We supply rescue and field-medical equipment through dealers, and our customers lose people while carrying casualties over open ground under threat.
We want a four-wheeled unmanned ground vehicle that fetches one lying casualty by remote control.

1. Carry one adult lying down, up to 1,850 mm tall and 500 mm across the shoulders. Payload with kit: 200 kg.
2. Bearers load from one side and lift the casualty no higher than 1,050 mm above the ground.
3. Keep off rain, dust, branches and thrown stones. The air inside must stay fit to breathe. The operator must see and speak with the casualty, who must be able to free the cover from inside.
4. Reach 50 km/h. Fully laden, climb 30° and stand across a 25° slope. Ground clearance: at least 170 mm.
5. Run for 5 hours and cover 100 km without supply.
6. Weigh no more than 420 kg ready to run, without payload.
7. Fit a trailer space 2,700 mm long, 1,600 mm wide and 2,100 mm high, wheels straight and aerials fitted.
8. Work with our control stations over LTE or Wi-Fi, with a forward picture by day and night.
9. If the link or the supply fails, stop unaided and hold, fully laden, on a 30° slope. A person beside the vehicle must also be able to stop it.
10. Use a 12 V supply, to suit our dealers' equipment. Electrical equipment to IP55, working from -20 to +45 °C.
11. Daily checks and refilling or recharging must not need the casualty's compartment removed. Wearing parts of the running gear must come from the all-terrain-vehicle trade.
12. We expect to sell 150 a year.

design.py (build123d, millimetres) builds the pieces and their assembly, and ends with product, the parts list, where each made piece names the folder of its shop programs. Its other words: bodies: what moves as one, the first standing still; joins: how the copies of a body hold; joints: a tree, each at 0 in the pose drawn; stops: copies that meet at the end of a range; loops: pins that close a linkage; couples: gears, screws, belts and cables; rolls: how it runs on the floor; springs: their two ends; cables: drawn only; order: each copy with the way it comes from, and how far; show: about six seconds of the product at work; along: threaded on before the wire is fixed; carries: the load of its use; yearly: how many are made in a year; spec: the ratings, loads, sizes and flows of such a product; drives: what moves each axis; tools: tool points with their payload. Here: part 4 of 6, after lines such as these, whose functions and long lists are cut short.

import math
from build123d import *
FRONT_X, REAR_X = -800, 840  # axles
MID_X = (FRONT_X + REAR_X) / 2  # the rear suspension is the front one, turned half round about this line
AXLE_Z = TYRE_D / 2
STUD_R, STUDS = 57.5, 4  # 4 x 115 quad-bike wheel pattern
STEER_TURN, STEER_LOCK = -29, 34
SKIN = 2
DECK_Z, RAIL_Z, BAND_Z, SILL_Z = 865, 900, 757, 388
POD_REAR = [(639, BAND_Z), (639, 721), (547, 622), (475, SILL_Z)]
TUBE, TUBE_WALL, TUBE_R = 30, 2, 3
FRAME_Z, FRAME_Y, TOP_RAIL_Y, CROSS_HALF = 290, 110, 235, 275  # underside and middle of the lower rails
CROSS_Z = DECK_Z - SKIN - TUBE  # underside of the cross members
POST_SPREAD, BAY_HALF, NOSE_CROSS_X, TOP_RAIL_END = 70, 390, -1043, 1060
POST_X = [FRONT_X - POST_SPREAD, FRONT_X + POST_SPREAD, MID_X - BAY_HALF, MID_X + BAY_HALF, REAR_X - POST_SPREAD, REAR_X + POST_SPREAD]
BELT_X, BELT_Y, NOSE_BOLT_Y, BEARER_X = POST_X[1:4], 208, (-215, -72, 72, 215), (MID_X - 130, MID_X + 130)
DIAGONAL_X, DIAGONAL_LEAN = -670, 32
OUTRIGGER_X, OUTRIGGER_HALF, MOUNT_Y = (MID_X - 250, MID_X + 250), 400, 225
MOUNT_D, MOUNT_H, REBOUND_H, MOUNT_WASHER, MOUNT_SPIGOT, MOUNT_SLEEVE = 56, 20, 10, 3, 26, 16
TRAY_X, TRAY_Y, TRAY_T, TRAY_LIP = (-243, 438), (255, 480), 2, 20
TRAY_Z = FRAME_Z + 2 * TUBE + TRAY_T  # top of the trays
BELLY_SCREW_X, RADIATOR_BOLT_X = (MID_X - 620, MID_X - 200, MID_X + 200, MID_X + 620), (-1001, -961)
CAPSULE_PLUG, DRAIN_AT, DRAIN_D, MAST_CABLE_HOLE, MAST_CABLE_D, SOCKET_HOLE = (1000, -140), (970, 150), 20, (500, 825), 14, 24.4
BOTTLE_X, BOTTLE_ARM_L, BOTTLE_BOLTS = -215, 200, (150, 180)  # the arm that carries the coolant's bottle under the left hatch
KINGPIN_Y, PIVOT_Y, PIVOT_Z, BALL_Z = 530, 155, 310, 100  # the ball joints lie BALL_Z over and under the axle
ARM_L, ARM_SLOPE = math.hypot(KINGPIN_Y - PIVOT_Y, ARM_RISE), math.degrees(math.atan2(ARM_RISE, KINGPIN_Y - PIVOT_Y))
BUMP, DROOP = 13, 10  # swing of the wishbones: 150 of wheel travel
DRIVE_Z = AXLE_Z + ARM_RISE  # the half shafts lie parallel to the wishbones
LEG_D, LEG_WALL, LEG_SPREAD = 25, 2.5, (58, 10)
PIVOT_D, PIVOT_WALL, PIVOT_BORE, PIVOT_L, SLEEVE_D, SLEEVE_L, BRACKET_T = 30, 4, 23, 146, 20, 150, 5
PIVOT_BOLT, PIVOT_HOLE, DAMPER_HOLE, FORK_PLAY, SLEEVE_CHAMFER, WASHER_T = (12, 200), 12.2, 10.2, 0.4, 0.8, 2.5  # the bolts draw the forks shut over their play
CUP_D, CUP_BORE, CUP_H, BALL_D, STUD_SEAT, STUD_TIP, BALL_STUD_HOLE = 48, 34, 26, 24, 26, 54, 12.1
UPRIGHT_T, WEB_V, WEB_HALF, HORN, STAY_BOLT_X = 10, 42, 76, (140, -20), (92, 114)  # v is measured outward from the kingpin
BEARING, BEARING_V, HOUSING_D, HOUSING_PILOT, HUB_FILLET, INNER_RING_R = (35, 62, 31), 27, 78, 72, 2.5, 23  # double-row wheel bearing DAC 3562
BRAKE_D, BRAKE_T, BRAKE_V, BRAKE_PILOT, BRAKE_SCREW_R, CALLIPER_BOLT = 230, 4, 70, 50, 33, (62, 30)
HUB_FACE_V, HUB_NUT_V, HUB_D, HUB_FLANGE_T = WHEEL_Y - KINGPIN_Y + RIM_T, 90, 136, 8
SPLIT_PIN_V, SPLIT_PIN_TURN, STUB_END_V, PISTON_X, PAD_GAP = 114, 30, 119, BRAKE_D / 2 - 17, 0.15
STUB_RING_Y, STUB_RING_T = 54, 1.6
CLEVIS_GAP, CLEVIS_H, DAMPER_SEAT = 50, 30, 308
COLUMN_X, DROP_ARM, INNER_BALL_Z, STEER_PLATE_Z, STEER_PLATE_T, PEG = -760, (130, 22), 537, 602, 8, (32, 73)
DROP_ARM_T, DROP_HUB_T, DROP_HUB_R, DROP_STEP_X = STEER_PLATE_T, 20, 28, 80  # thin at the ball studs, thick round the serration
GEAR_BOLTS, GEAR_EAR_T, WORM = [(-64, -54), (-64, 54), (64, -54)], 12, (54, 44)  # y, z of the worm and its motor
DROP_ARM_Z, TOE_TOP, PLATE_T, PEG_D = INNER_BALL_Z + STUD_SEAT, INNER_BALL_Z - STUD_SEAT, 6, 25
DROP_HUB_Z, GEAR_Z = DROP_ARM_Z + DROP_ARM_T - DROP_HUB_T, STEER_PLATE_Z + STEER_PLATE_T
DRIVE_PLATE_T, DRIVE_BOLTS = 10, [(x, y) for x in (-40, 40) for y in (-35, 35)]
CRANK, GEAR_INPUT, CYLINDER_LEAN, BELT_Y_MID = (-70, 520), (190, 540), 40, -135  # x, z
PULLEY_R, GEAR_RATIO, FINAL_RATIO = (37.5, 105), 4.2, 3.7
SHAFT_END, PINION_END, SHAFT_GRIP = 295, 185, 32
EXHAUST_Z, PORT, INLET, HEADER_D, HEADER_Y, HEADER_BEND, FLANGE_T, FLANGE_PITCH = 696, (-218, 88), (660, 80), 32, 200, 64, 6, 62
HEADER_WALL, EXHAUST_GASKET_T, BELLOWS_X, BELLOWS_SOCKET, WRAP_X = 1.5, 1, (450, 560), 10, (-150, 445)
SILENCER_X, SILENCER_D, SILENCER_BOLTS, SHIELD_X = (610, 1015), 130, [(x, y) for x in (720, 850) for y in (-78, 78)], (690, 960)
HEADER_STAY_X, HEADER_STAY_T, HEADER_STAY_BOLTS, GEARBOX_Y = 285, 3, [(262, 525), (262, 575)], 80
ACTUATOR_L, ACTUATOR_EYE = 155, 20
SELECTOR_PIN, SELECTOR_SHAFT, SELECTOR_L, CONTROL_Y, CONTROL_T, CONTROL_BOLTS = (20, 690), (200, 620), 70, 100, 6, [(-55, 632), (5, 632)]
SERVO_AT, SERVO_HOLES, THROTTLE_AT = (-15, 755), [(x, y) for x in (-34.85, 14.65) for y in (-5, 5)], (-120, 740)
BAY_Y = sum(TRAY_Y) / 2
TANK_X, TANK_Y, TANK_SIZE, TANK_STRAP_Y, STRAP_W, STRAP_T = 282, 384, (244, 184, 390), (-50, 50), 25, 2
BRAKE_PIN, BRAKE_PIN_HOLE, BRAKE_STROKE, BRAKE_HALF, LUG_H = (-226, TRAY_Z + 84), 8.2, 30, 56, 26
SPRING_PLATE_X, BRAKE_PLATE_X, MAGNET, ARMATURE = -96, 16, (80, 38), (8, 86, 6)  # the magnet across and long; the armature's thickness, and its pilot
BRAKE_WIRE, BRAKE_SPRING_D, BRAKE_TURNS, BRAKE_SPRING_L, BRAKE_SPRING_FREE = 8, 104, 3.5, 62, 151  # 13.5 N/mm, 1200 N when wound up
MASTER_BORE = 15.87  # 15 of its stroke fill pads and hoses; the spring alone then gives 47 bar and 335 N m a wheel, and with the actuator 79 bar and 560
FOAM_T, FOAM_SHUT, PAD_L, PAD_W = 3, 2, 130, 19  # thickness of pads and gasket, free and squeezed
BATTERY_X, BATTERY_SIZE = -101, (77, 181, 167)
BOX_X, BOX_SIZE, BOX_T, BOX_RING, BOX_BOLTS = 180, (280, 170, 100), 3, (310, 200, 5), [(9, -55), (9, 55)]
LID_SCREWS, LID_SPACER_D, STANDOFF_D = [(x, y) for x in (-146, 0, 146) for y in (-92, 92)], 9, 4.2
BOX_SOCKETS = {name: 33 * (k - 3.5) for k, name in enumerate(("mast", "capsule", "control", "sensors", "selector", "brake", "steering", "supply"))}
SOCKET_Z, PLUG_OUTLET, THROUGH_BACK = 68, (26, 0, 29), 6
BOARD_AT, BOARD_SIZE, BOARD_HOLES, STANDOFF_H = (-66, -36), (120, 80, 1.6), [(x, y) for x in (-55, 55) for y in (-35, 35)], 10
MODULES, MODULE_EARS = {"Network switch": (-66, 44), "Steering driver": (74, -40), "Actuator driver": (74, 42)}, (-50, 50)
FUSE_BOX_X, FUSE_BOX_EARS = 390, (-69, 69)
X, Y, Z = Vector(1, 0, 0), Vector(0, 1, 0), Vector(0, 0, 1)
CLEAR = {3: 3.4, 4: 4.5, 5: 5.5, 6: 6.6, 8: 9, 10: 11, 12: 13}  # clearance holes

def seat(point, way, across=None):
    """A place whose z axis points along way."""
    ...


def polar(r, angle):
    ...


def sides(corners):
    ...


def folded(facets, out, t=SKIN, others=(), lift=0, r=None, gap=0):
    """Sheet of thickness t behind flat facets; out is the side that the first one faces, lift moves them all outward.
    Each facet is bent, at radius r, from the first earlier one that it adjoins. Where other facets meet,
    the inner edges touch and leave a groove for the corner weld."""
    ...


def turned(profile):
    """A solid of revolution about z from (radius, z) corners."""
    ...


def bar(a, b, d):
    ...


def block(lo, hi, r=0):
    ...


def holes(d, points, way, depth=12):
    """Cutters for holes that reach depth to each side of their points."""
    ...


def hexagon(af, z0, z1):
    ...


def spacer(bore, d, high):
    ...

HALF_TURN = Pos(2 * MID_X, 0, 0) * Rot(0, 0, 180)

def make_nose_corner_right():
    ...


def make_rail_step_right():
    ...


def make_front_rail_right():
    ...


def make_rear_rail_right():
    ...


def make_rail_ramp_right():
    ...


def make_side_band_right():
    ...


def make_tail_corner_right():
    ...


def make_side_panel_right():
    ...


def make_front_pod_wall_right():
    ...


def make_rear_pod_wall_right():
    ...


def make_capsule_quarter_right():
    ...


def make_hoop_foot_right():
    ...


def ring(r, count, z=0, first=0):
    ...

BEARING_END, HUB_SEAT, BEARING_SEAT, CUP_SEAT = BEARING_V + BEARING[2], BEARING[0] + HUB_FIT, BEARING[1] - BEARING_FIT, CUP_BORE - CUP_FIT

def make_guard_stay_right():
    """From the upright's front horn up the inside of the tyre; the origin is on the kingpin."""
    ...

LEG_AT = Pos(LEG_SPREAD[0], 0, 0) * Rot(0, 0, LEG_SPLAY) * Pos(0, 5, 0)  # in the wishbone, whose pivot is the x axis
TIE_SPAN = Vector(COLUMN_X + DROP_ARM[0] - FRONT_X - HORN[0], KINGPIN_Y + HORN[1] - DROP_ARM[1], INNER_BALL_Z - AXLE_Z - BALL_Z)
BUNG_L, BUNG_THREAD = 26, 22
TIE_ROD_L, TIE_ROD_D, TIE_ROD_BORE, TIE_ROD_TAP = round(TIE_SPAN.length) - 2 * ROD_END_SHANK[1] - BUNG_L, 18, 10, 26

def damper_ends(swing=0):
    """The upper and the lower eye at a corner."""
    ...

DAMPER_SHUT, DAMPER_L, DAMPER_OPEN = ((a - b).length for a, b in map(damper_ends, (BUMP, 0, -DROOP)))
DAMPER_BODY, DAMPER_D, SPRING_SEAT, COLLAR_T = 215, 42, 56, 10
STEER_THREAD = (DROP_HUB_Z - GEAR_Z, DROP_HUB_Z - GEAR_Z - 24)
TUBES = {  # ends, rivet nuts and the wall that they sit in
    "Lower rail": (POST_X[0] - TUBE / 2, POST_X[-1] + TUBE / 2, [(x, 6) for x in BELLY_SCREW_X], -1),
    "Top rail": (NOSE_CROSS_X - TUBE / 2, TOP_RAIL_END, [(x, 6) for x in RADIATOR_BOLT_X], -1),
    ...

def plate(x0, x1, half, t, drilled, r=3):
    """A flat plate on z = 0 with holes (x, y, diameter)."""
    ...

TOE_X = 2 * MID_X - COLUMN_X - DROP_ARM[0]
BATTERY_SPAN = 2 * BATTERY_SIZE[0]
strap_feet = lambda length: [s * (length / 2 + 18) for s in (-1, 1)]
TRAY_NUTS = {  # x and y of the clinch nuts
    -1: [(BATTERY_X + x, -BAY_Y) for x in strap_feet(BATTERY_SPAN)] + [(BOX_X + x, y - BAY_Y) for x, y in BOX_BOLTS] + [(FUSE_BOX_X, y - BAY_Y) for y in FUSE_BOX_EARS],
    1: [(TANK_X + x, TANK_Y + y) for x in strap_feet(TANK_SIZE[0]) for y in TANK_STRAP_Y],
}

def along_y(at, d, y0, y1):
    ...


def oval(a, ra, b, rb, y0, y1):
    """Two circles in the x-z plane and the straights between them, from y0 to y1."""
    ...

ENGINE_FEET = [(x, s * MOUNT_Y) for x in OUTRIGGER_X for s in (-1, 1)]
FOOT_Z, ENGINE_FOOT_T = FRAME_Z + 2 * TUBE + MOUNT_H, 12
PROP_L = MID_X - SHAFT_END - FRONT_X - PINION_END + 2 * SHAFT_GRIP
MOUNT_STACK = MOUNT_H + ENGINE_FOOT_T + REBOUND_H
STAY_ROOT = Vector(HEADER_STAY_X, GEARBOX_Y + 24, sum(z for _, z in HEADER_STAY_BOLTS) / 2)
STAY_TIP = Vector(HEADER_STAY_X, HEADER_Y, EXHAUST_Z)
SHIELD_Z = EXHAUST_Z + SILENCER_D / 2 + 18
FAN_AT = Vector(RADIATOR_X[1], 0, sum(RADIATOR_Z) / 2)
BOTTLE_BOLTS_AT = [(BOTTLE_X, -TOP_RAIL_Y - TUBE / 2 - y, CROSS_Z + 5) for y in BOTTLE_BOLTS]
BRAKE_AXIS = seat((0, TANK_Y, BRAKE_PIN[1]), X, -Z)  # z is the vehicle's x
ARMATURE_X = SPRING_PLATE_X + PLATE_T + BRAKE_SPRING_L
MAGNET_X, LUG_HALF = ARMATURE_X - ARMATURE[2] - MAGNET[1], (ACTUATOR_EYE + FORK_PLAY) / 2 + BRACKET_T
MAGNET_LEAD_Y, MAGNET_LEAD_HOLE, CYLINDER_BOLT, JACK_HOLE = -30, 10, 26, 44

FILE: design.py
def make_brake_spring():
    """The room that the coil takes with the brake released."""
    return spacer(BRAKE_SPRING_D - 2 * BRAKE_WIRE, BRAKE_SPRING_D, BRAKE_SPRING_L)


def make_brake_lug():
    """One of two side plates that tie the brake actuator's eye to the spring's and the master cylinder's plates."""
    (x, z), low = BRAKE_PIN, TRAY_Z + LUG_H
    with BuildPart() as p:
        with BuildSketch(Plane.XZ):
            Polygon((x - 13, TRAY_Z), (BRAKE_PLATE_X, TRAY_Z), (BRAKE_PLATE_X, low), (SPRING_PLATE_X, low), (SPRING_PLATE_X, z - 30), (x + 12, z - 30),
                    (x + 12, z + 8), (x + 7, z + 13), (x - 8, z + 13), (x - 13, z + 8), align=None)
            with Locations(BRAKE_PIN):
                Circle(BRAKE_PIN_HOLE / 2, mode=Mode.SUBTRACT)
        extrude(amount=BRACKET_T / 2, both=True)
    return p.part


def make_spring_plate():
    """The spring's seat: it straddles the lugs, and the actuator's tube lies in its slot."""
    foot = BRAKE_PIN[1] - TRAY_Z
    with BuildPart() as p:
        add(plate(-BRAKE_HALF, foot, BRAKE_HALF, PLATE_T, [(0, MAGNET_LEAD_Y, MAGNET_LEAD_HOLE)]))
        with BuildSketch():
            SlotCenterPoint((-BRAKE_HALF, 0), (0, 0), 35)
            with Locations((foot, 0)):
                Rectangle(2 * LUG_H + 0.4, 2 * LUG_HALF + 0.4)
        extrude(amount=PLATE_T, mode=Mode.SUBTRACT)
    return p.part


def make_cylinder_plate():
    """For towing, two M8 bolts in the outer holes jack the armature back."""
    return plate(-24, BRAKE_PIN[1] - TRAY_Z, BRAKE_HALF, PLATE_T, [(0, 0, 20)] + [(0, s * y, d) for s in (-1, 1) for y, d in ((CYLINDER_BOLT, 6), (JACK_HOLE, 8))])


BRAKE_PORTS = {"front": 52, "rear": 100}


def make_master_cylinder():
    """Along z from its flange: one chamber for each axle, under a parted reservoir at -x."""
    with BuildPart() as p:
        add([block((-14, -35, 0), (14, 35, 8)), bar((0, 0, 0), (0, 0, 125), 32), block((-66, -20, 28), (-26, 20, 116), 6), bar((-64, 0, 72), (-76, 0, 72), 34)])
        add([bar((0, 0, z), (-30, 0, z), 16) for z in BRAKE_PORTS.values()])
        add([bar((0, 0, 0), (0, 0, 118), MASTER_BORE + 0.05)] + holes(CLEAR[6], [(0, s * CYLINDER_BOLT, 0) for s in (-1, 1)], Z), mode=Mode.SUBTRACT)
    return p.part


def make_brake_piston():
    """The push rod, from the armature's back, and the two pistons as one"""
    reach, r = BRAKE_PLATE_X + PLATE_T - ARMATURE_X - ARMATURE[0], MASTER_BORE / 2
    with BuildPart() as p:
        add(turned([(0, -11), (4, -11), (4, 0), (6, 0), (6, reach + 4), (r, reach + 4), (r, reach + 84), (0, reach + 84)]))
    return p.part

def make_control_plate():
    """Bolted to the engine, so that its rocking doesn't pull the throttle; it carries the servo and the selector's actuator."""
    sx, sz = SERVO_AT
    with BuildPart() as p:
        with BuildSketch(Plane.XZ.offset(-CONTROL_Y - CONTROL_T)) as s:
            Polygon((-70, 617), (SELECTOR_PIN[0] + 12, 617), (SELECTOR_PIN[0] + 12, 710), (10, 778), (-70, 778), align=None)
            fillet(s.vertices(), 5)
            with Locations(*CONTROL_BOLTS):
                Circle(CLEAR[8] / 2, mode=Mode.SUBTRACT)
            with Locations(SELECTOR_PIN):
                Circle(3, mode=Mode.SUBTRACT)
            with Locations((sx - 10.1, sz)):
                Rectangle(41, 20.6, mode=Mode.SUBTRACT)
            with Locations(*[(sx + x, sz + z) for x, z in SERVO_HOLES]):
                Circle(1.5, mode=Mode.SUBTRACT)
        extrude(amount=CONTROL_T)
    return p.part


def make_shoulder_screw():
    with BuildPart() as p:
        add(turned([(0, -8), (3, -8), (3, 0), (4, 0), (4, ACTUATOR_EYE + 0.3), (6.5, ACTUATOR_EYE + 0.3), (6.5, 26), (0, 26)]))
        add(hexagon(4, 22, 27), mode=Mode.SUBTRACT)
    return p.part


def make_selector_lever():
    tip, y = (SELECTOR_SHAFT[0], SELECTOR_SHAFT[1] + SELECTOR_L), CONTROL_Y + CONTROL_T
    with BuildPart() as p:
        add([oval(SELECTOR_SHAFT, 14, tip, 10, y - 6, y), along_y(SELECTOR_SHAFT, 14, 51, y), along_y(SELECTOR_SHAFT, 23, 50.1, 57.9)])
        add(along_y(tip, 6, y - 7, y), mode=Mode.SUBTRACT)
    return p.part


def make_servo_case():
    with BuildPart() as p:
        add([block((-30.3, -10, -26.7), (10.1, 10, 10)), block((-37.35, -10, 0), (17.15, 10, 2.5)), bar((0, 0, 10), (0, 0, 11.6), 13)])
        add(holes(CLEAR[3], [(x, y, 0) for x, y in SERVO_HOLES], Z, 3) + [bar((0, 0, 0), (0, 0, 12), 6), bar((0, 0, 0), (0, 0, 4), 12)], mode=Mode.SUBTRACT)
    return p.part


DRUM_R, DRUM_Y = 9, CONTROL_Y - 16


def make_servo_drum():
    with BuildPart() as p:
        add(turned([(0, 0.1), (5.5, 0.1), (5.5, 3.9), (2.95, 3.9), (2.95, 13), (DRUM_R + 2, 13), (DRUM_R - 1, 16), (DRUM_R + 2, 19), (0, 19)]))
    return p.part


def make_throttle_drum():
    with BuildPart() as p:
        add(turned([(0, -9.9), (7.5, -9.9), (7.5, -4.1), (4, -4.1), (4, DRUM_Y - 3), (DRUM_R + 2, DRUM_Y - 3), (DRUM_R - 1, DRUM_Y), (DRUM_R + 2, DRUM_Y + 3), (0, DRUM_Y + 3)]))
    return p.part


# ================================================================ electrics
BATTERY_POSTS = [(0, s * 70, BATTERY_SIZE[2]) for s in (-1, 1)]


def make_battery():
    a, b, h = BATTERY_SIZE
    with BuildPart() as p:
        add(block((-a / 2, -b / 2, 0), (a / 2, b / 2, h), 4))
        add(holes(14, BATTERY_POSTS, Z, 10))
    return p.part


def make_terminal_boot():
    """It is stretched over a battery's post, plus or minus; the leads leave along x."""
    with BuildPart() as p:
        add(turned([(6.8, 0), (11, 0), (11, 12), (8, 15), (0, 15), (0, 10.5), (6.8, 10.5)]))
        add(holes(8.2, [(0, 0, 6)], X), mode=Mode.SUBTRACT)
    return p.part


def make_fuse_box():
    """Isolator, main contactor, fuses and relays."""
    with BuildPart() as p:
        add([block((-42, -56, 0), (42, 56, 74), 5), block((-16, -80, 0), (16, 80, 4)), bar((0, -20, 70), (0, -20, 84), 40), block((-5, -42, 82), (5, 2, 98), 2)])
        add(holes(CLEAR[6], [(0, y, 0) for y in FUSE_BOX_EARS], Z, 5), mode=Mode.SUBTRACT)
    return p.part


BOARD_STANDOFFS = [(BOARD_AT[0] + x, BOARD_AT[1] + y, 0) for x, y in BOARD_HOLES]
MODULE_STANDOFFS = [(x + ear, y, 0) for x, y in MODULES.values() for ear in MODULE_EARS]


def make_electronics_box():
    """Its corners are welded shut with the rim, and drawn as they leave the brake"""
    a, b, h = BOX_SIZE
    floor = [Vector(x * a / 2, y * b / 2, 0) for x, y in ((-1, -1), (1, -1), (1, 1), (-1, 1))]
    with BuildPart() as p:
        add(folded([floor, *([c, d, d + Z * h, c + Z * h] for c, d in sides(floor))], -Z, BOX_T))
        add(holes(CLEAR[6], [(x, y, 0) for x, y in BOX_BOLTS], Z) + holes(STANDOFF_D, BOARD_STANDOFFS + MODULE_STANDOFFS, Z), mode=Mode.SUBTRACT)
        add(holes(SOCKET_HOLE, [(x, b / 2, SOCKET_Z) for x in BOX_SOCKETS.values()], Y), mode=Mode.SUBTRACT)
    return p.part


def box_ring(t, screw, window=True):
    with BuildPart() as p:
        add(plate(-BOX_RING[0] / 2, BOX_RING[0] / 2, BOX_RING[1] / 2, t, [(x, y, screw) for x, y in LID_SCREWS], 8))
        if window:
            with BuildSketch():
                RectangleRounded(BOX_SIZE[0] - 2 * BOX_T, BOX_SIZE[1] - 2 * BOX_T, 3)
            extrude(amount=t, mode=Mode.SUBTRACT)
    return p.part


def make_box_rim():
    return box_ring(BOX_RING[2], 5)


def make_box_gasket():
    return box_ring(FOAM_T, LID_SPACER_D + 0.4)


def make_lid_spacer():
    """The lid comes down on these, and squeezes the gasket by a third."""
    return spacer(5.3, LID_SPACER_D, FOAM_SHUT)


def make_bonded_seal():
    return spacer(6.7, 11, 1)


def make_box_lid():
    return box_ring(BOX_T, CLEAR[5], False)


def make_controller_board():
    a, b, t = BOARD_SIZE
    return plate(-a / 2, a / 2, b / 2, t, [(x, y, 3.2) for x, y in BOARD_HOLES])


def make_standoff():
    return spacer(3, STANDOFF_D, STANDOFF_H)


def make_module():
    """A finned case with two ears and a row of sockets."""
    with BuildPart() as p:
        add([block((-43, -30, 0), (43, 30, 28)), block((-56, -12, 0), (56, 12, 3))])
        add([block((x - 3, -8, 20), (x + 3, 30, 28)) for x in range(-33, 34, 11)] + [block((x - 9, -27, 18), (x + 9, -13, 28)) for x in (-27, 0, 27)], mode=Mode.SUBTRACT)
        add(holes(CLEAR[3], [(x, 0, 0) for x in MODULE_EARS], Z, 4), mode=Mode.SUBTRACT)
    return p.part


# ================================================================ pieces for the left side
def make_nose_corner_left():
    return mirror(make_nose_corner_right(), about=Plane.XZ)


def make_rail_step_left():
    return mirror(make_rail_step_right(), about=Plane.XZ)


def make_front_rail_left():
    return mirror(make_front_rail_right(), about=Plane.XZ)


def make_rear_rail_left():
    return mirror(make_rear_rail_right(), about=Plane.XZ)


def make_rail_ramp_left():
    return mirror(make_rail_ramp_right(), about=Plane.XZ)


def make_side_band_left():
    return mirror(make_side_band_right(), about=Plane.XZ)


def make_tail_corner_left():
    return mirror(make_tail_corner_right(), about=Plane.XZ)


def make_side_panel_left():
    return mirror(make_side_panel_right(), about=Plane.XZ)


def make_front_pod_wall_left():
    return mirror(make_front_pod_wall_right(), about=Plane.XZ)


def make_rear_pod_wall_left():
    return mirror(make_rear_pod_wall_right(), about=Plane.XZ)


def make_capsule_quarter_left():
    return mirror(make_capsule_quarter_right(), about=Plane.XZ)


def make_hoop_foot_left():
    return mirror(make_hoop_foot_right(), about=Plane.XZ)


def make_guard_stay_left():
    return mirror(make_guard_stay_right(), about=Plane.XZ)


# ================================================================ where each copy stands, how it is joined, and the order of assembly
AT, BODIES, JOINS, ORDER = {}, {"frame": []}, [], []
JOINTS, LOOPS, COUPLES, SPRINGS, STOPS, WHEELS = [], [], [], [], [], []
HERE, FLIP, SIDES = Location(), Rot(180, 0, 0), {-1: "left", 1: "right"}
ENDS, LEAD_WHEEL = {"front": HERE, "rear": HALF_TURN}, "rear left wheel"


def xyz(v):
    return [round(c, 5) for c in Vector(v)]


def spot(at, point=(0, 0, 0)):
    return (at * Pos(point)).position


def toward(at, way=Z):
    return spot(at, way) - at.position


def place(piece, at=HERE, body="frame"):
    AT.setdefault(piece, []).append(at)
    BODIES.setdefault(body, []).append(f"{piece}-{len(AT[piece])}")
    return BODIES[body][-1]


def put(steps, names, way=None):
    """way is the move out of its place, or a list of such moves."""
    moves = {} if way is None else {"path": [xyz(m) for m in way]} if isinstance(way, list) else {"from": xyz(way.normalized()), "travel": round(way.length, 1)}
    steps.append({"put": list(names), **moves})
    return names


def fit(steps, piece, at=HERE, way=None, to=(), how="weld", body="frame"):
    name, = put(steps, [place(piece, at, body)], way)
    JOINS.extend([other, name, how] for other in to)
    return name


def fasten(steps, piece, seats, travel, to=(), how="press", body="frame", then=None):
    """Screws, nuts and the like come along the z axes of their seats; then is the rest of the way out of a tight place."""
    names, ways = [place(piece, at, body) for at in seats], {}
    for name, at in zip(names, seats):
        ways.setdefault(tuple(xyz(toward(at))), []).append(name)
        JOINS.extend([other, name, how] for other in to)
    for way, alike in ways.items():
        put(steps, alike, [Vector(way) * travel, then] if then else Vector(way) * travel)
    return names


def bolt(steps, size, seats, grip=None, head="Bolt", body="frame", then=None, travel=None, nut_travel=None):
    """Screws on their seats, and lock nuts at the depth grip."""
    d, length = size
    names = fasten(steps, f"{head} M{d}x{length}", seats, travel or length + 1, body=body, then=then)
    if grip:
        fasten(steps, f"Lock nut M{d}", [at * Pos(0, 0, -grip) * FLIP for at in seats], nut_travel or length - grip + 1, body=body)
    return names


def group(steps, name, inner, way):
    steps.append({"group": name, "steps": inner})
    put(steps, ["@" + name], way)


def joint(name, kind, parent, at, axis, moves=None, **more):
    JOINTS.append({"name": name, "type": kind, "on": parent, "moves": moves or name, "at": xyz(at), "axis": xyz(axis), **more})


def loop(a, b, at, axis=None):
    LOOPS.append({"between": [a, b], "at": xyz(at), **({"axis": xyz(axis)} if axis else {"type": "ball"})})


def frame_tube(kind, at, way, to):
    """A tube is welded in; its rivet nuts are set when the whole frame is welded and coated."""
    name, (_, _, nuts, face) = fit(ORDER, kind, at, way, to), TUBES[kind]
    for d in sorted({d for _, d in nuts}):
        RIVET_NUTS.append((f"Rivet nut M{d}", [at * seat((x, 0, face * TUBE / 2), Z * face) for x, size in nuts if size == d], name))
    return name


RIVET_NUTS, ACROSS = [], Rot(0, 0, 90)
BATTERY_STOPS = [seat((BATTERY_X, s * (BATTERY_SIZE[1] / 2 + FOAM_SHUT) - BAY_Y, TRAY_Z + PAD_W / 2), Y * s, X) for s in SIDES]
CORNERS = {f"{end} {SIDES[s]}": (Pos(x, 0, 0) * Rot(0, 0, 90 - 90 * s), end, s) for end, x in (("front", FRONT_X), ("rear", REAR_X)) for s in SIDES}


def weld_frame():
    rail_z = FRAME_Z + TUBE / 2
    rails = {-1: frame_tube("Lower rail", Pos(0, -FRAME_Y, rail_z), None, [])}
    plates = [fit(ORDER, "Drive plate", Pos(x, 0, FRAME_Z + TUBE - DRIVE_PLATE_T), Y * 30, [rails[-1]]) for x in (FRONT_X, REAR_X)]
    rails[1] = frame_tube("Lower rail", Pos(0, FRAME_Y, rail_z), Y * 30, plates)
    posts = {(x, s): frame_tube("Post", Pos(x, s * FRAME_Y, 0) * Rot(0, -90, 0), Z * 30, [rails[s]]) for x in POST_X for s in SIDES}
    for turn, x, flip in ((HERE, POST_X[2], 1), (HALF_TURN, POST_X[3], -1)):
        for s in SIDES:
            lean = Vector(polar(1, DIAGONAL_LEAN)[1], 0, polar(1, DIAGONAL_LEAN)[0])
            fit(ORDER, "Diagonal", turn * seat((DIAGONAL_X, s * FRAME_Y, FRAME_Z + TUBE), Y, lean), Y * s * flip * 40, [rails[s * flip], posts[x, s * flip]])
    steering = fit(ORDER, "Steering plate", Pos(COLUMN_X, 0, STEER_PLATE_Z), Z * 260, [posts[x, s] for x in POST_X[:2] for s in SIDES])
    for s in SIDES:
        fit(ORDER, "Steering stop", Pos(COLUMN_X + PEG[0], s * PEG[1], STEER_PLATE_Z), Z * -20, [steering])
    fit(ORDER, "Toe plate", Pos(0, 0, TOE_TOP - STEER_PLATE_T), Z * 340, [posts[x, s] for x in POST_X[-2:] for s in SIDES])
    members = [frame_tube("Belt cross member" if x in BELT_X else "Cross member", Pos(x, 0, CROSS_Z + TUBE / 2) * ACROSS, Z * 30, [posts[x, s] for s in SIDES]) for x in POST_X]
    top_rails = {s: frame_tube("Top rail", Pos(0, s * TOP_RAIL_Y, CROSS_Z - TUBE / 2), Y * s * 80, members) for s in SIDES}
    for kind, x in (("Nose cross member", NOSE_CROSS_X), *(("Floor bearer", x) for x in BEARER_X)):
        frame_tube(kind, Pos(x, 0, CROSS_Z + TUBE / 2) * ACROSS, Z * 30, top_rails.values())
    frame_tube("Bottle arm", Pos(BOTTLE_X, -TOP_RAIL_Y - TUBE / 2, CROSS_Z - TUBE / 2) * Rot(0, 0, -90), Y * -30, [top_rails[-1]])
    outriggers = [frame_tube("Outrigger", Pos(x, 0, rail_z + TUBE) * ACROSS, Z * 30, rails.values()) for x in OUTRIGGER_X]
    trays = {s: fit(ORDER, tray_name, HERE, Z * 30, outriggers) for s, tray_name in ((-1, "Electrics tray"), (1, "Tank tray"))}
    for at in BATTERY_STOPS:
        fit(ORDER, "Battery stop", at, Z * 30, [trays[-1]])
    lugs = [fit(ORDER, "Brake lug", Pos(0, TANK_Y + s * (LUG_HALF - BRACKET_T / 2), 0), Z * 30, [trays[1]]) for s in SIDES]
    for piece, x in (("Spring plate", SPRING_PLATE_X), ("Cylinder plate", BRAKE_PLATE_X)):
        fit(ORDER, piece, BRAKE_AXIS * Pos(0, 0, x), Z * 100, [trays[1], *lugs])
    for base, _, s in CORNERS.values():
        x = base.position.X
        for z, on_ in ((PIVOT_Z, [rails[s]]), (PIVOT_Z + 2 * BALL_Z, [posts[x + k * POST_SPREAD, s] for k in (-1, 1)])):
            fit(ORDER, "Pivot bracket", base * seat((0, FRAME_Y + TUBE / 2, z), Y, X), Y * s * 30, on_)
        fit(ORDER, "Damper clevis", base * seat((0, TOP_RAIL_Y, CROSS_Z - TUBE), -Z, X), Z * -30, [top_rails[s]])
    for piece, seats, tube in RIVET_NUTS:
        fasten(ORDER, piece, seats, 18, [tube], "crimp")
    for s, tray_name in trays.items():
        fasten(ORDER, "Clinch nut M6", [seat((x, y, TRAY_Z - TRAY_T), -Z) for x, y in TRAY_NUTS[s]], 5, [tray_name])


def fit_driveline():
    mounts = [Pos(x, y, FOOT_Z - MOUNT_H) for x, y in ENGINE_FEET]
    fasten(ORDER, "Engine mount", mounts, 18)
    parts = [place("Engine"), place("Airbox"), place("Variator cover"), place("Variator belt"), place("Crankshaft", body="crankshaft"), place("Gearbox input", body="gearbox input"),
             place("Gearbox output", Pos(MID_X, 0, DRIVE_Z), "drive"), place("Selector lever", body="selector lever"),
             place("Throttle drum", seat((THROTTLE_AT[0], 0, THROTTLE_AT[1]), Y, X), "throttle drum")]
    put(ORDER, parts, [Z * 22, Y * -750])
    fasten(ORDER, "Rebound cushion", mounts, 25)
    fasten(ORDER, "Mount sleeve", mounts, MOUNT_STACK + 1)
    bolt(ORDER, (10, 70), [at * Pos(0, 0, MOUNT_STACK + MOUNT_WASHER) for at in mounts])
    joint("drive", "hinge", "frame", (MID_X, 0, DRIVE_Z), X)
    joint("gearbox input", "hinge", "frame", (GEAR_INPUT[0], 0, GEAR_INPUT[1]), Y)
    joint("crankshaft", "hinge", "frame", (CRANK[0], 0, CRANK[1]), Y)
    COUPLES.append({"follows": "gearbox input", "drive": "drive", "ratio": GEAR_RATIO, "between": ["Gearbox input-1", "Gearbox output-1"], "unit": True})
    COUPLES.append({"follows": "crankshaft", "drive": "gearbox input", "between": ["Crankshaft-1", "Gearbox input-1"], "belt": "Variator belt-1"})
    for end, turn in ENDS.items():
        out, case = toward(turn, -X), turn * Pos(FRONT_X, 0, DRIVE_Z)
        put(ORDER, [place(piece, case * Pos(PINION_END - SHAFT_GRIP + PROP_L / 2, 0, 0), "drive") for piece in ("Propeller shaft", "Slip yoke")], out * 40)
        pinion = place("Pinion", case, "drive")
        outputs = {c: place("Drive output", base * seat((0, 0, DRIVE_Z), Y, X), f"{c} output") for c, (base, e, _) in CORNERS.items() if e == end}
        put(ORDER, [place("Final drive", case), pinion, *outputs.values()], out * 300)
        bolt(ORDER, (10, 25), [case * seat((x, y, FRAME_Z + TUBE - DRIVE_PLATE_T - DRIVE_Z), -Z) for x, y in DRIVE_BOLTS])
        for c, name in outputs.items():
            joint(f"{c} output", "hinge", "frame", case.position, -Y)
            COUPLES.append({"follows": f"{c} output", "drive": "drive", "ratio": 1 / FINAL_RATIO, "between": [name, pinion], "unit": True})


def steer_angle(side):
    """The angle that the tie rod gives a front wheel."""
    ball = Vector(COLUMN_X - FRONT_X, -side * KINGPIN_Y) + Vector(DROP_ARM[0], side * DROP_ARM[1]).rotate(Axis.Z, STEER_TURN)
    horn, rod = Vector(HORN[0], side * HORN[1]), math.hypot(TIE_SPAN.X, TIE_SPAN.Y)
    opening = math.acos((ball.length ** 2 + horn.length ** 2 - rod ** 2) / (2 * ball.length * horn.length))
    return math.degrees(math.atan2(ball.Y, ball.X) + side * opening - math.atan2(horn.Y, horn.X))


UPRIGHTS = {c: base * Pos(0, KINGPIN_Y, AXLE_Z) * Rot(0, 0, steer_angle(s) if end == "front" else 0) for c, (base, end, s) in CORNERS.items()}
COLUMN, TO_AXLE = Pos(COLUMN_X, 0, 0) * Rot(0, 0, STEER_TURN), seat((0, 0, 0), Y, X)


def stud_nut(steps, stud, plate_t, body, then=None):
    fasten(steps, "Lock nut M12", [stud * Pos(0, 0, STUD_SEAT + plate_t)], STUD_TIP - STUD_SEAT - plate_t + 1, body=body, then=then)


def build_upright(c, steps, inward):
    """The upright with its bearing, hub and brake; inward is the side of the vehicle's middle."""
    axle, body, wheel = UPRIGHTS[c] * TO_AXLE, f"{c} upright", f"{c} wheel"
    out, level, hub_steps = toward(axle), lambda v: axle * Pos(0, 0, v), []
    upright = fit(steps, "Upright", UPRIGHTS[c], body=body)
    housing = fit(steps, "Bearing housing", axle, out * 25, [upright], body=body)
    outer, inner = put(steps, [place("Bearing outer ring", level(BEARING_V), body), place("Bearing inner ring", level(BEARING_V), wheel)], out * 45)
    fit(steps, "Circlip", level(BEARING_END), out * 10, [housing], "snap", body)
    hub = fit(hub_steps, "Hub", axle, None, [inner], "press", wheel)
    JOINS.append([outer, housing, "press"])
    fasten(hub_steps, "Wheel stud", [axle * Pos(at) for at in ring(STUD_R, STUDS, HUB_FACE_V - HUB_FLANGE_T)], -36, [hub], body=wheel)
    fit(hub_steps, "Brake disc", level(BRAKE_V), out * -50, body=wheel)
    bolt(hub_steps, (8, 16), [axle * Pos(at) * FLIP for at in ring(BRAKE_SCREW_R, 4, BRAKE_V, 45)], head="Screw", body=wheel)
    group(steps, f"{c} hub", hub_steps, out * 45)
    calliper = axle * Rot(0, 0, 90 + 90 * inward)
    fit(steps, "Calliper", calliper, toward(calliper, X) * 60, body=body)
    bolt(steps, (8, 25), [calliper * Pos(CALLIPER_BOLT[0], k * CALLIPER_BOLT[1], WEB_V - UPRIGHT_T) * FLIP for k in (-1, 1)], body=body)


def build_wishbone(c, steps, level):
    """level is -1 for the lower wishbone and 1 for the upper, which lies the other way up and carries the damper."""
    base, body, inner = CORNERS[c][0], f"{c} {'upper' if level > 0 else 'lower'} arm", []
    pivot = base * Pos(0, PIVOT_Y, PIVOT_Z + BALL_Z + level * BALL_Z) * Rot(-ARM_SLOPE, 0, 0)
    arm, stud = pivot * Rot(0, 90 + 90 * level, 0), UPRIGHTS[c] * Pos(0, 0, level * BALL_Z) * Rot(0, 90 + 90 * level, 0)
    tube = fit(inner, "Pivot tube", arm * Rot(0, 90, 0), body=body)
    legs = [fit(inner, "Wishbone leg", arm * Rot(0, turn, 0) * LEG_AT, toward(arm, Y) * 30, [tube], body=body) for turn in (0, 180)]
    cup = fit(inner, "Joint cup", arm * Pos(0, ARM_L, 0), toward(arm) * 30, legs, body=body)
    if level > 0:
        fit(inner, "Damper clevis", pivot * Pos(0, DAMPER_SEAT, LEG_D / 2), toward(pivot) * 30, legs, body=body)
    fasten(inner, "Pivot bush", [arm * seat((k * PIVOT_L / 2, 0, 0), X * k) for k in (-1, 1)], 25, [tube], body=body)
    fit(inner, "Pivot sleeve", arm * Rot(0, 90, 0), X * 160)
    fasten(inner, "Grease nipple", [arm * seat((0, PIVOT_D / 2 + 1, 0), Y)], 6, body=body)  # its taper is tight before the hexagon seats
    ball = arm * Pos(0, ARM_L, 0)
    socket, _, boot = put(inner, [place("Ball joint", ball, body), place("Ball stud", stud, f"{c} upright"), place("Ball joint boot", ball * Rot(0, 0, 90 * level), body)], toward(arm) * 35)
    JOINS.extend([[socket, cup, "press"], [boot, socket, "press"]])
    fit(inner, "Joint clip", arm * Pos(0, ARM_L, -CUP_H / 2), toward(arm) * -8, [socket], "snap", body)
    group(steps, body, inner, Z * level * 30)
    stud_nut(steps, stud, UPRIGHT_T, f"{c} upright")
    return pivot


def build_half_shaft(c, steps):
    base, axle, wheel = CORNERS[c][0], UPRIGHTS[c] * TO_AXLE, f"{c} wheel"
    a, b = spot(base, (0, PIVOT_Y, DRIVE_Z)), axle.position
    along, out = (b - a).normalized(), toward(axle)
    pins = [along.cross(X), along.cross(X).cross(out).normalized()]  # about these the shaft swings in its cages, and the outer cage in its race
    cage = f"{c} outer cage" if wheel == LEAD_WHEEL else f"{c} half shaft"
    parts = [place("Inner joint", base * seat((0, PIVOT_Y, DRIVE_Z), -Y, X), f"{c} output"), place("Outer joint", axle, wheel), place("Half shaft", seat(a, along, X), f"{c} half shaft"),
             place("Joint cage", seat(a, along + toward(base, Y)), f"{c} inner cage"), place("Joint cage", seat(b, along + out), cage),
             place("Shaft boot", seat(a, along), f"{c} half shaft"), place("Shaft boot", seat(b, -along), f"{c} half shaft"),
             place("Stub ring", base * seat((0, STUB_RING_Y, DRIVE_Z), -Y, X), f"{c} output")]
    put(steps, parts, out * -100)
    JOINS.append([parts[-1], BODIES[f"{c} output"][0], "snap"])
    fasten(steps, "Hub nut", [axle * Pos(0, 0, HUB_NUT_V)], 30, body=wheel)
    pin = axle * Pos(0, 0, SPLIT_PIN_V) * Rot(0, 0, SPLIT_PIN_TURN)
    fit(steps, "Split pin", pin, toward(pin, X) * 38, [parts[1]], "snap", wheel)
    joint(f"{c} inner cage", "hinge", f"{c} output", a, X)
    joint(f"{c} half shaft", "hinge", f"{c} inner cage", a, pins[0])
    if wheel == LEAD_WHEEL:
        joint(cage, "hinge", f"{c} half shaft", b, pins[0])
        LOOPS.append({"between": [cage, wheel], "type": "slot", "at": xyz(b + pins[1] * 23), "along": xyz(pins[1]), "axis": xyz(pins[0])})
    loop(cage, wheel, b)


def build_tie_rod(c, steps, inward):
    """At the front the inner stud points up into the drop arm, at the rear down into the toe plate."""
    _, end, s = CORNERS[c]
    body, holder, inner = f"{c} tie rod", "steering" if end == "front" else "frame", []
    a = spot(UPRIGHTS[c], (inward * HORN[0], HORN[1], BALL_Z))
    b = spot(COLUMN, (DROP_ARM[0], s * DROP_ARM[1], INNER_BALL_Z)) if end == "front" else Vector(TOE_X, s * DROP_ARM[1], INNER_BALL_Z)
    middle, studs = (a + b) / 2, [seat(a, -Z), seat(b, Z if end == "front" else -Z)]
    rod = seat(middle, b - a) * Pos(0, 0, -BUNG_L / 2)
    tube = fit(inner, "Tie rod", rod, body=body)
    fit(inner, "Tie rod bung", rod * Pos(0, 0, TIE_ROD_L / 2), toward(rod) * 10, [tube], body=body)
    for stud, carrier, kind, nut in zip(studs, (f"{c} upright", holder), ("Tie rod", "Left-hand rod"), ("Thin nut M12", "Left-hand nut M12")):
        way, ball = (stud.position - middle).normalized(), []
        housing = seat(stud.position, way.cross(toward(stud)).cross(way), -way)
        lean = Rot(0, 0, 180 * (toward(stud).dot(way) > 0))
        socket, _, boot = put(ball, [place(f"{kind} end", housing, body), place(f"{kind} stud", stud, carrier), place(f"{kind} boot", housing * lean, body)])
        JOINS.append([boot, socket, "press"])
        fit(ball, nut, seat(middle + way * (TIE_ROD_L + BUNG_L) / 2, way), way * -28, body=body)
        group(inner, f"{body} end at {carrier}", ball, way * 22)
    group(steps, body, inner, Z * (STUD_TIP - STUD_SEAT))
    stud_nut(steps, studs[0], UPRIGHT_T, f"{c} upright")
    if end == "rear":
        stud_nut(steps, studs[1], STEER_PLATE_T, holder, X * -60)
    joint(body, "ball", f"{c} upright", a, (b - a).normalized())
    loop(body, holder, b)
    return studs[1]


def fit_damper(c):
    base, body, rod = CORNERS[c][0], f"{c} damper", f"{c} damper rod"
    top, low = (spot(base, end) for end in damper_ends())
    down = (low - top).normalized()
    steps, eyes, grip = [], ((top, "frame"), (low, f"{c} upper arm")), CLEVIS_GAP + FORK_PLAY + 2 * BRACKET_T
    tube, piston = put(steps, [place("Damper body", seat(top, down, X), body), place("Damper rod", seat(low, -down, X), rod)])
    spring = fit(steps, "Damper spring", seat(top + down * SPRING_SEAT, down, X), down * -DAMPER_L, body=body)
    fit(steps, "Spring collar", seat(top, down, X), down * -80, body=body)
    for eye, carrier in eyes:
        fasten(steps, "Damper sleeve", [seat(eye, X * k) for k in (-1, 1)], 15, body=carrier)
    group(ORDER, body, steps, toward(base, Y) * 120)
    for eye, carrier in eyes:
        bolt(ORDER, (10, 75), [seat(eye - X * grip / 2, -X)], grip, body=carrier)
    joint(body, "hinge", "frame", top, X)
    stroke = [round(length - DAMPER_L, 2) for length in (DAMPER_SHUT, DAMPER_OPEN)]
    joint(rod, "slide", body, low, down, range=stroke)  # it runs out when the wheel drops into a hollow
    loop(rod, f"{c} upper arm", low, X)
    SPRINGS.append({"copy": spring, "from": [body, xyz(top + down * SPRING_SEAT)], "to": [rod, xyz(low - down * SPRING_SEAT)]})
    STOPS.extend({"joint": rod, "at": end, "between": [tube, piston]} for end in stroke)


def fit_corners():
    inner_studs = []
    for c, (base, end, s) in CORNERS.items():
        steps, inward, roll = [], s if end == "front" else -s, toward(base, X)
        build_upright(c, steps, inward)
        lower, upper = (build_wishbone(c, steps, level) for level in (-1, 1))
        joint(f"{c} suspension", "hinge", "frame", lower.position, roll, f"{c} lower arm", range=[-DROOP, BUMP])
        joint(f"{c} upper arm", "hinge", "frame", upper.position, roll)
        joint(f"{c} upright", "ball", f"{c} lower arm", spot(lower, (0, ARM_L, 0)), Z)
        loop(f"{c} upright", f"{c} upper arm", spot(upper, (0, ARM_L, 0)))
        joint(f"{c} wheel", "hinge", f"{c} upright", UPRIGHTS[c].position, toward(UPRIGHTS[c], Y) * -s)
        build_half_shaft(c, steps)
        if end == "front":
            inner_studs.append(build_tie_rod(c, steps, inward))
        group(ORDER, f"{c} corner", steps, Y * s * 260)
        out, half = toward(ENDS[end], -X), (SLEEVE_L + FORK_PLAY) / 2 + BRACKET_T
        heads, nuts = ([seat(pivot.position + way * half, way) for pivot in (lower, upper)] for way in (out, -out))
        fasten(ORDER, "Washer M12", heads, 10)
        bolt(ORDER, PIVOT_BOLT, [at * Pos(0, 0, WASHER_T) for at in heads], head="Pivot bolt")
        tip, aside = PIVOT_BOLT[1] - 2 * half - WASHER_T + 0.5, Z * -170
        fasten(ORDER, "Washer M12", nuts, tip, then=aside)
        fasten(ORDER, "Lock nut M12", [at * Pos(0, 0, WASHER_T) for at in nuts], tip - WASHER_T, then=aside)
        if end == "rear":
            build_tie_rod(c, ORDER, inward)
        fit_damper(c)
    fit(ORDER, "Drop arm", COLUMN * Pos(0, 0, DROP_HUB_Z), [Z * (STUD_TIP - STUD_SEAT + 1), X * 25 + Y * 5, X * 35 + Y * 20, X * 20 + Y * 20, X * 50], body="steering")
    for stud in inner_studs:
        stud_nut(ORDER, stud, DROP_ARM_T, "steering", X * 90)
    put(ORDER, [place("Steering gear", Pos(COLUMN_X, 0, GEAR_Z)), place("Steering shaft", COLUMN * Pos(0, 0, GEAR_Z), "steering")], [Z * (1 - STEER_THREAD[1]), X * -550])
    bolt(ORDER, (8, 20), [Pos(COLUMN_X + x, y, GEAR_Z + GEAR_EAR_T) for x, y in GEAR_BOLTS])
    fasten(ORDER, "Steering nut", [COLUMN * Pos(0, 0, DROP_HUB_Z) * FLIP], 25, body="steering")
    joint("steering", "hinge", "frame", (COLUMN_X, 0, DROP_ARM_Z), Z, range=[-STEER_LOCK - STEER_TURN, STEER_LOCK - STEER_TURN])


def fit_cooling_and_exhaust():
    put(ORDER, [place("Radiator"), place("Fan", Pos(FAN_AT) * Rot(0, 90, 0), "fan")], X * -170)
    bolt(ORDER, (6, 16), [seat((x, s * TOP_RAIL_Y, CROSS_Z - TUBE - 4), -Z) for x in RADIATOR_BOLT_X for s in SIDES])
    joint("fan", "hinge", "frame", FAN_AT, X)
    fit(ORDER, "Coolant bottle", HERE, Z * 30)
    bolt(ORDER, (6, 16), [Pos(at) for at in BOTTLE_BOLTS_AT])
    fit(ORDER, "Silencer", HERE, X * 470)
    bolt(ORDER, (6, 12), [Pos(x, y, TOE_TOP + 4) for x, y in SILENCER_BOLTS], head="Exhaust bolt")
    fit(ORDER, "Heat shield", HERE, [Z * 3, X * 470])
    bolt(ORDER, (6, 12), [Pos(x, 0, SHIELD_Z + SKIN) for x in SHIELD_X], head="Exhaust bolt")
    header, down = [], (STAY_ROOT - STAY_TIP).normalized()
    run, mouths = lambda x: seat((x, HEADER_Y, EXHAUST_Z), X, down), [seat((x, y, EXHAUST_Z), Y, X) for x, y in (PORT, INLET)]
    pipe = fit(header, "Exhaust pipe")
    fit(header, "Header stay", HERE, down * 20, [pipe])
    bellows = fit(header, "Exhaust bellows", run(BELLOWS_X[0]), X * 15, [pipe])
    elbow = fit(header, "Exhaust elbow", HERE, X * 15, [bellows])
    for at, tube in zip(mouths, (pipe, elbow)):
        fit(header, "Exhaust flange", at * Pos(0, 0, EXHAUST_GASKET_T), Y * -10, [tube])
    wrap = place("Exhaust wrap", run(WRAP_X[0]))
    header.append({"put": [wrap], "in_place": "wound"})
    JOINS.append([wrap, pipe, "tie"])
    fasten(ORDER, "Exhaust gasket", mouths, 200)
    group(ORDER, "exhaust pipe", header, Y * 200)
    bolt(ORDER, (8, 20), [at * Pos(s * FLANGE_PITCH / 2, 0, EXHAUST_GASKET_T + FLANGE_T) for at in mouths for s in SIDES], head="Exhaust bolt", then=Z * 60 + Y * 30)
    bolt(ORDER, (8, 20), [seat((x, GEARBOX_Y + HEADER_STAY_T, z), Y) for x, z in HEADER_STAY_BOLTS], head="Exhaust bolt")


SELECTOR_TIP = Vector(SELECTOR_SHAFT[0], CONTROL_Y + CONTROL_T, SELECTOR_SHAFT[1] + SELECTOR_L)


def fit_controls():
    steps, face = [], CONTROL_Y + CONTROL_T
    servo, pin = seat((SERVO_AT[0], CONTROL_Y, SERVO_AT[1]), -Y, X), Vector(SELECTOR_PIN[0], face, SELECTOR_PIN[1])
    fit(steps, "Control plate")
    put(steps, [place("Servo case", servo), place("Servo drum", servo, "throttle")], Y * -35)
    bolt(steps, (3, 8), [servo * Pos(x, y, 2.5) for x, y in SERVO_HOLES], head="Screw")
    group(ORDER, "control plate", steps, Y * 50)
    bolt(ORDER, (8, 20), [seat((x, face, z), Y) for x, z in CONTROL_BOLTS])
    joint("throttle", "hinge", "frame", servo.position, Y, range=[0, 75])
    joint("throttle drum", "hinge", "frame", (THROTTLE_AT[0], 0, THROTTLE_AT[1]), Y)
    COUPLES.append({"follows": "throttle drum", "drive": "throttle", "ratio": 1, "cable": True})
    eye, stroke = Y * (ACTUATOR_EYE / 2), (SELECTOR_TIP - pin).length - ACTUATOR_L
    put(ORDER, [place("Actuator housing", seat(pin + eye, X, -Z), "selector actuator"), place("Actuator rod", seat(pin + eye + X * stroke, X, -Z), "selector")], Y * 35)
    fasten(ORDER, "Shoulder screw", [seat(pin, Y)], 30)
    fasten(ORDER, "Shoulder screw", [seat(SELECTOR_TIP, Y)], 30, body="selector lever")
    joint("selector actuator", "hinge", "frame", pin + eye, Y)
    joint("selector", "slide", "selector actuator", SELECTOR_TIP + eye, X, range=[-stroke, stroke])
    joint("selector lever", "hinge", "frame", (SELECTOR_SHAFT[0], CONTROL_Y, SELECTOR_SHAFT[1]), Y)
    loop("selector", "selector lever", SELECTOR_TIP + eye, Y)

def fit_brake():
    """The spring applies the brake; the actuator holds it off through the magnet, and doses it by letting the spring forward."""
    steps, level = [], lambda x: BRAKE_AXIS * Pos(0, 0, x)
    put(steps, [place("Brake actuator housing", level(BRAKE_PIN[0])), place("Brake actuator rod", level(BRAKE_PIN[0]), "brake")])
    magnet = fit(steps, "Holding magnet", level(MAGNET_X), X * 15, body="brake")
    spring = fit(steps, "Brake spring", level(ARMATURE_X - BRAKE_SPRING_L), X * 70)  # held short by a spring compressor until the armature is in
    group(ORDER, "brake actuator", steps, Z * 120)
    bolt(ORDER, (8, 40), [seat((BRAKE_PIN[0], TANK_Y + LUG_HALF, BRAKE_PIN[1]), Y)], 2 * LUG_HALF)
    fit(ORDER, "Magnet grommet", level(SPRING_PLATE_X) * Pos(0, MAGNET_LEAD_Y, 0) * FLIP, [X * -12, Y * -30, Z * 150])
    fit(ORDER, "Armature", level(ARMATURE_X), [X * 10, Z * 120], [magnet], "magnet", "brake")
    flange = level(BRAKE_PLATE_X + PLATE_T)
    put(ORDER, [place("Master cylinder", flange), place("Brake piston", level(ARMATURE_X + ARMATURE[0]), "brake")], X * 75)
    bolt(ORDER, (6, 16), [flange * Pos(0, s * CYLINDER_BOLT, 8) for s in SIDES])
    joint("brake", "slide", "frame", level(ARMATURE_X).position, X, range=[0, BRAKE_STROKE])
    SPRINGS.append({"copy": spring, "from": ["frame", xyz(level(ARMATURE_X - BRAKE_SPRING_L).position)], "to": ["brake", xyz(level(ARMATURE_X).position)]})


BOX, FUSE_BOX = Pos(BOX_X, -BAY_Y, TRAY_Z), Pos(FUSE_BOX_X, -BAY_Y, TRAY_Z)
BATTERIES = [Pos(BATTERY_X + s * BATTERY_SIZE[0] / 2, -BAY_Y, TRAY_Z) for s in SIDES]
PLUGS = {name: BOX * seat((x, BOX_SIZE[1] / 2, SOCKET_Z), Y, Z) for name, x in BOX_SOCKETS.items()}  # x is the way that the leads leave
PLUGS["hoop"], PLUGS["over deck"] = seat((POD_REAR[0][0], -MAST_CABLE_HOLE[0], MAST_CABLE_HOLE[1]), X, Y), seat((*CAPSULE_PLUG, DECK_Z), Z, Y)
PLUGS["bay"], PLUGS["under deck"] = PLUGS["hoop"] * Pos(0, 0, -THROUGH_BACK) * FLIP, seat((*CAPSULE_PLUG, DECK_Z - THROUGH_BACK), -Z, -X)


def fit_socket(steps, piece, at, wall, then=None):
    fasten(steps, piece, [at], 24)
    fasten(steps, "Socket nut", [at * Pos(0, 0, -wall) * FLIP], 23 - wall, then=then)


def fit_bays():
    def strap_down(piece, x, y, length, high):
        pad = fit(ORDER, "Foam pad", Pos(x, y, TRAY_Z + high + FOAM_SHUT), Z * 40)
        fit(ORDER, piece, Pos(x, y, TRAY_Z), Z * 40, [pad], "glue")
        bolt(ORDER, (6, 16), [Pos(x + foot, y, TRAY_Z + STRAP_T) for foot in strap_feet(length)], then=Y * math.copysign(220, y) + Z * 150)

    fit(ORDER, "Fuel tank", Pos(TANK_X, TANK_Y, TRAY_Z), Z * 40)
    for y in TANK_STRAP_Y:
        strap_down("Tank strap", TANK_X, TANK_Y + y, TANK_SIZE[0], TANK_SIZE[2])
    for k, at in enumerate(BATTERY_STOPS, 1):
        fit(ORDER, "Foam pad", at, Z * 40, [f"Battery stop-{k}"], "glue")
    for at in BATTERIES:
        battery = fit(ORDER, "Battery", at, Z * 200)
        fit(ORDER, "Terminal boot", at * Pos(BATTERY_POSTS[1]), Z * 20, [battery], "press")
        fit(ORDER, "Minus boot", at * Pos(BATTERY_POSTS[0]), Z * 20, [battery], "press")
    strap_down("Battery strap", BATTERY_X, -BAY_Y, BATTERY_SPAN, BATTERY_SIZE[2])
    fit(ORDER, "Fuse box", FUSE_BOX, Z * 40)
    bolt(ORDER, (6, 16), [FUSE_BOX * Pos(0, y, 4) for y in FUSE_BOX_EARS])
    steps, top = [], BOX * Pos(0, 0, BOX_SIZE[2])
    box = fit(steps, "Electronics box", BOX)
    fit(steps, "Box rim", top, Z * 20, [box])
    fasten(steps, "Standoff", [BOX * Pos(at) for at in BOARD_STANDOFFS + MODULE_STANDOFFS], -12, [box])
    fit(steps, "Controller board", BOX * Pos(*BOARD_AT, STANDOFF_H), Z * 110)
    for piece, at in MODULES.items():
        fit(steps, piece, BOX * Pos(*at, STANDOFF_H), Z * 110)
    bolt(steps, (3, 8), [BOX * Pos(x, y, STANDOFF_H + t) for spots, t in ((BOARD_STANDOFFS, BOARD_SIZE[2]), (MODULE_STANDOFFS, 3)) for x, y, _ in spots], head="Screw")
    for name in BOX_SOCKETS:
        fit_socket(steps, "Panel socket", PLUGS[name], BOX_T)
    group(ORDER, "electronics box", steps, Z * 40)
    fasten(ORDER, "Bonded seal", [BOX * Pos(x, y, BOX_T) for x, y in BOX_BOLTS], 10)
    bolt(ORDER, (6, 16), [BOX * Pos(x, y, BOX_T + 1) for x, y in BOX_BOLTS])
    fit(ORDER, "Box gasket", top * Pos(0, 0, BOX_RING[2]), Z * 20)
    fasten(ORDER, "Lid spacer", [top * Pos(x, y, BOX_RING[2]) for x, y in LID_SCREWS], 10)
    fit(ORDER, "Box lid", top * Pos(0, 0, BOX_RING[2] + FOAM_SHUT), Z * 20)
    bolt(ORDER, (5, 12), [top * Pos(x, y, BOX_RING[2] + FOAM_SHUT + BOX_T) for x, y in LID_SCREWS], head="Screw")
    fasten(ORDER, "Angled plug", [PLUGS[name] for name in BOX_SOCKETS], 14)


def weld_hinges(steps, size, seats, fixed, flap, body):
    """The fixed leaf lies toward +y of each seat."""
    leaves = [put(steps, [place(f"{size} hinge leaf", at), place(f"{size} hinge flap", at * Rot(0, 0, 180), body)], toward(at) * 20) for at in seats]
    JOINS.extend(join for a, b in leaves for join in ([a, fixed, "weld"], [b, flap, "weld"]))
    return leaves


def fit_lock(steps, body, at, cam, turn, backing, then):
    barrel, plug = put(steps, [place("Lock barrel", at, body), place("Lock plug", at * Rot(0, 0, turn), f"{body} lock")], toward(at) * 25)
    fit(steps, "Lock nut ring", at * Pos(0, 0, -backing), [toward(at) * -25, *then], body=body)
    fit(steps, cam, at * Rot(0, 0, turn), [toward(at) * -12, *then], body=f"{body} lock")
    joint(f"{body} lock", "hinge", body, at.position, toward(at), holds_by=[barrel, plug])
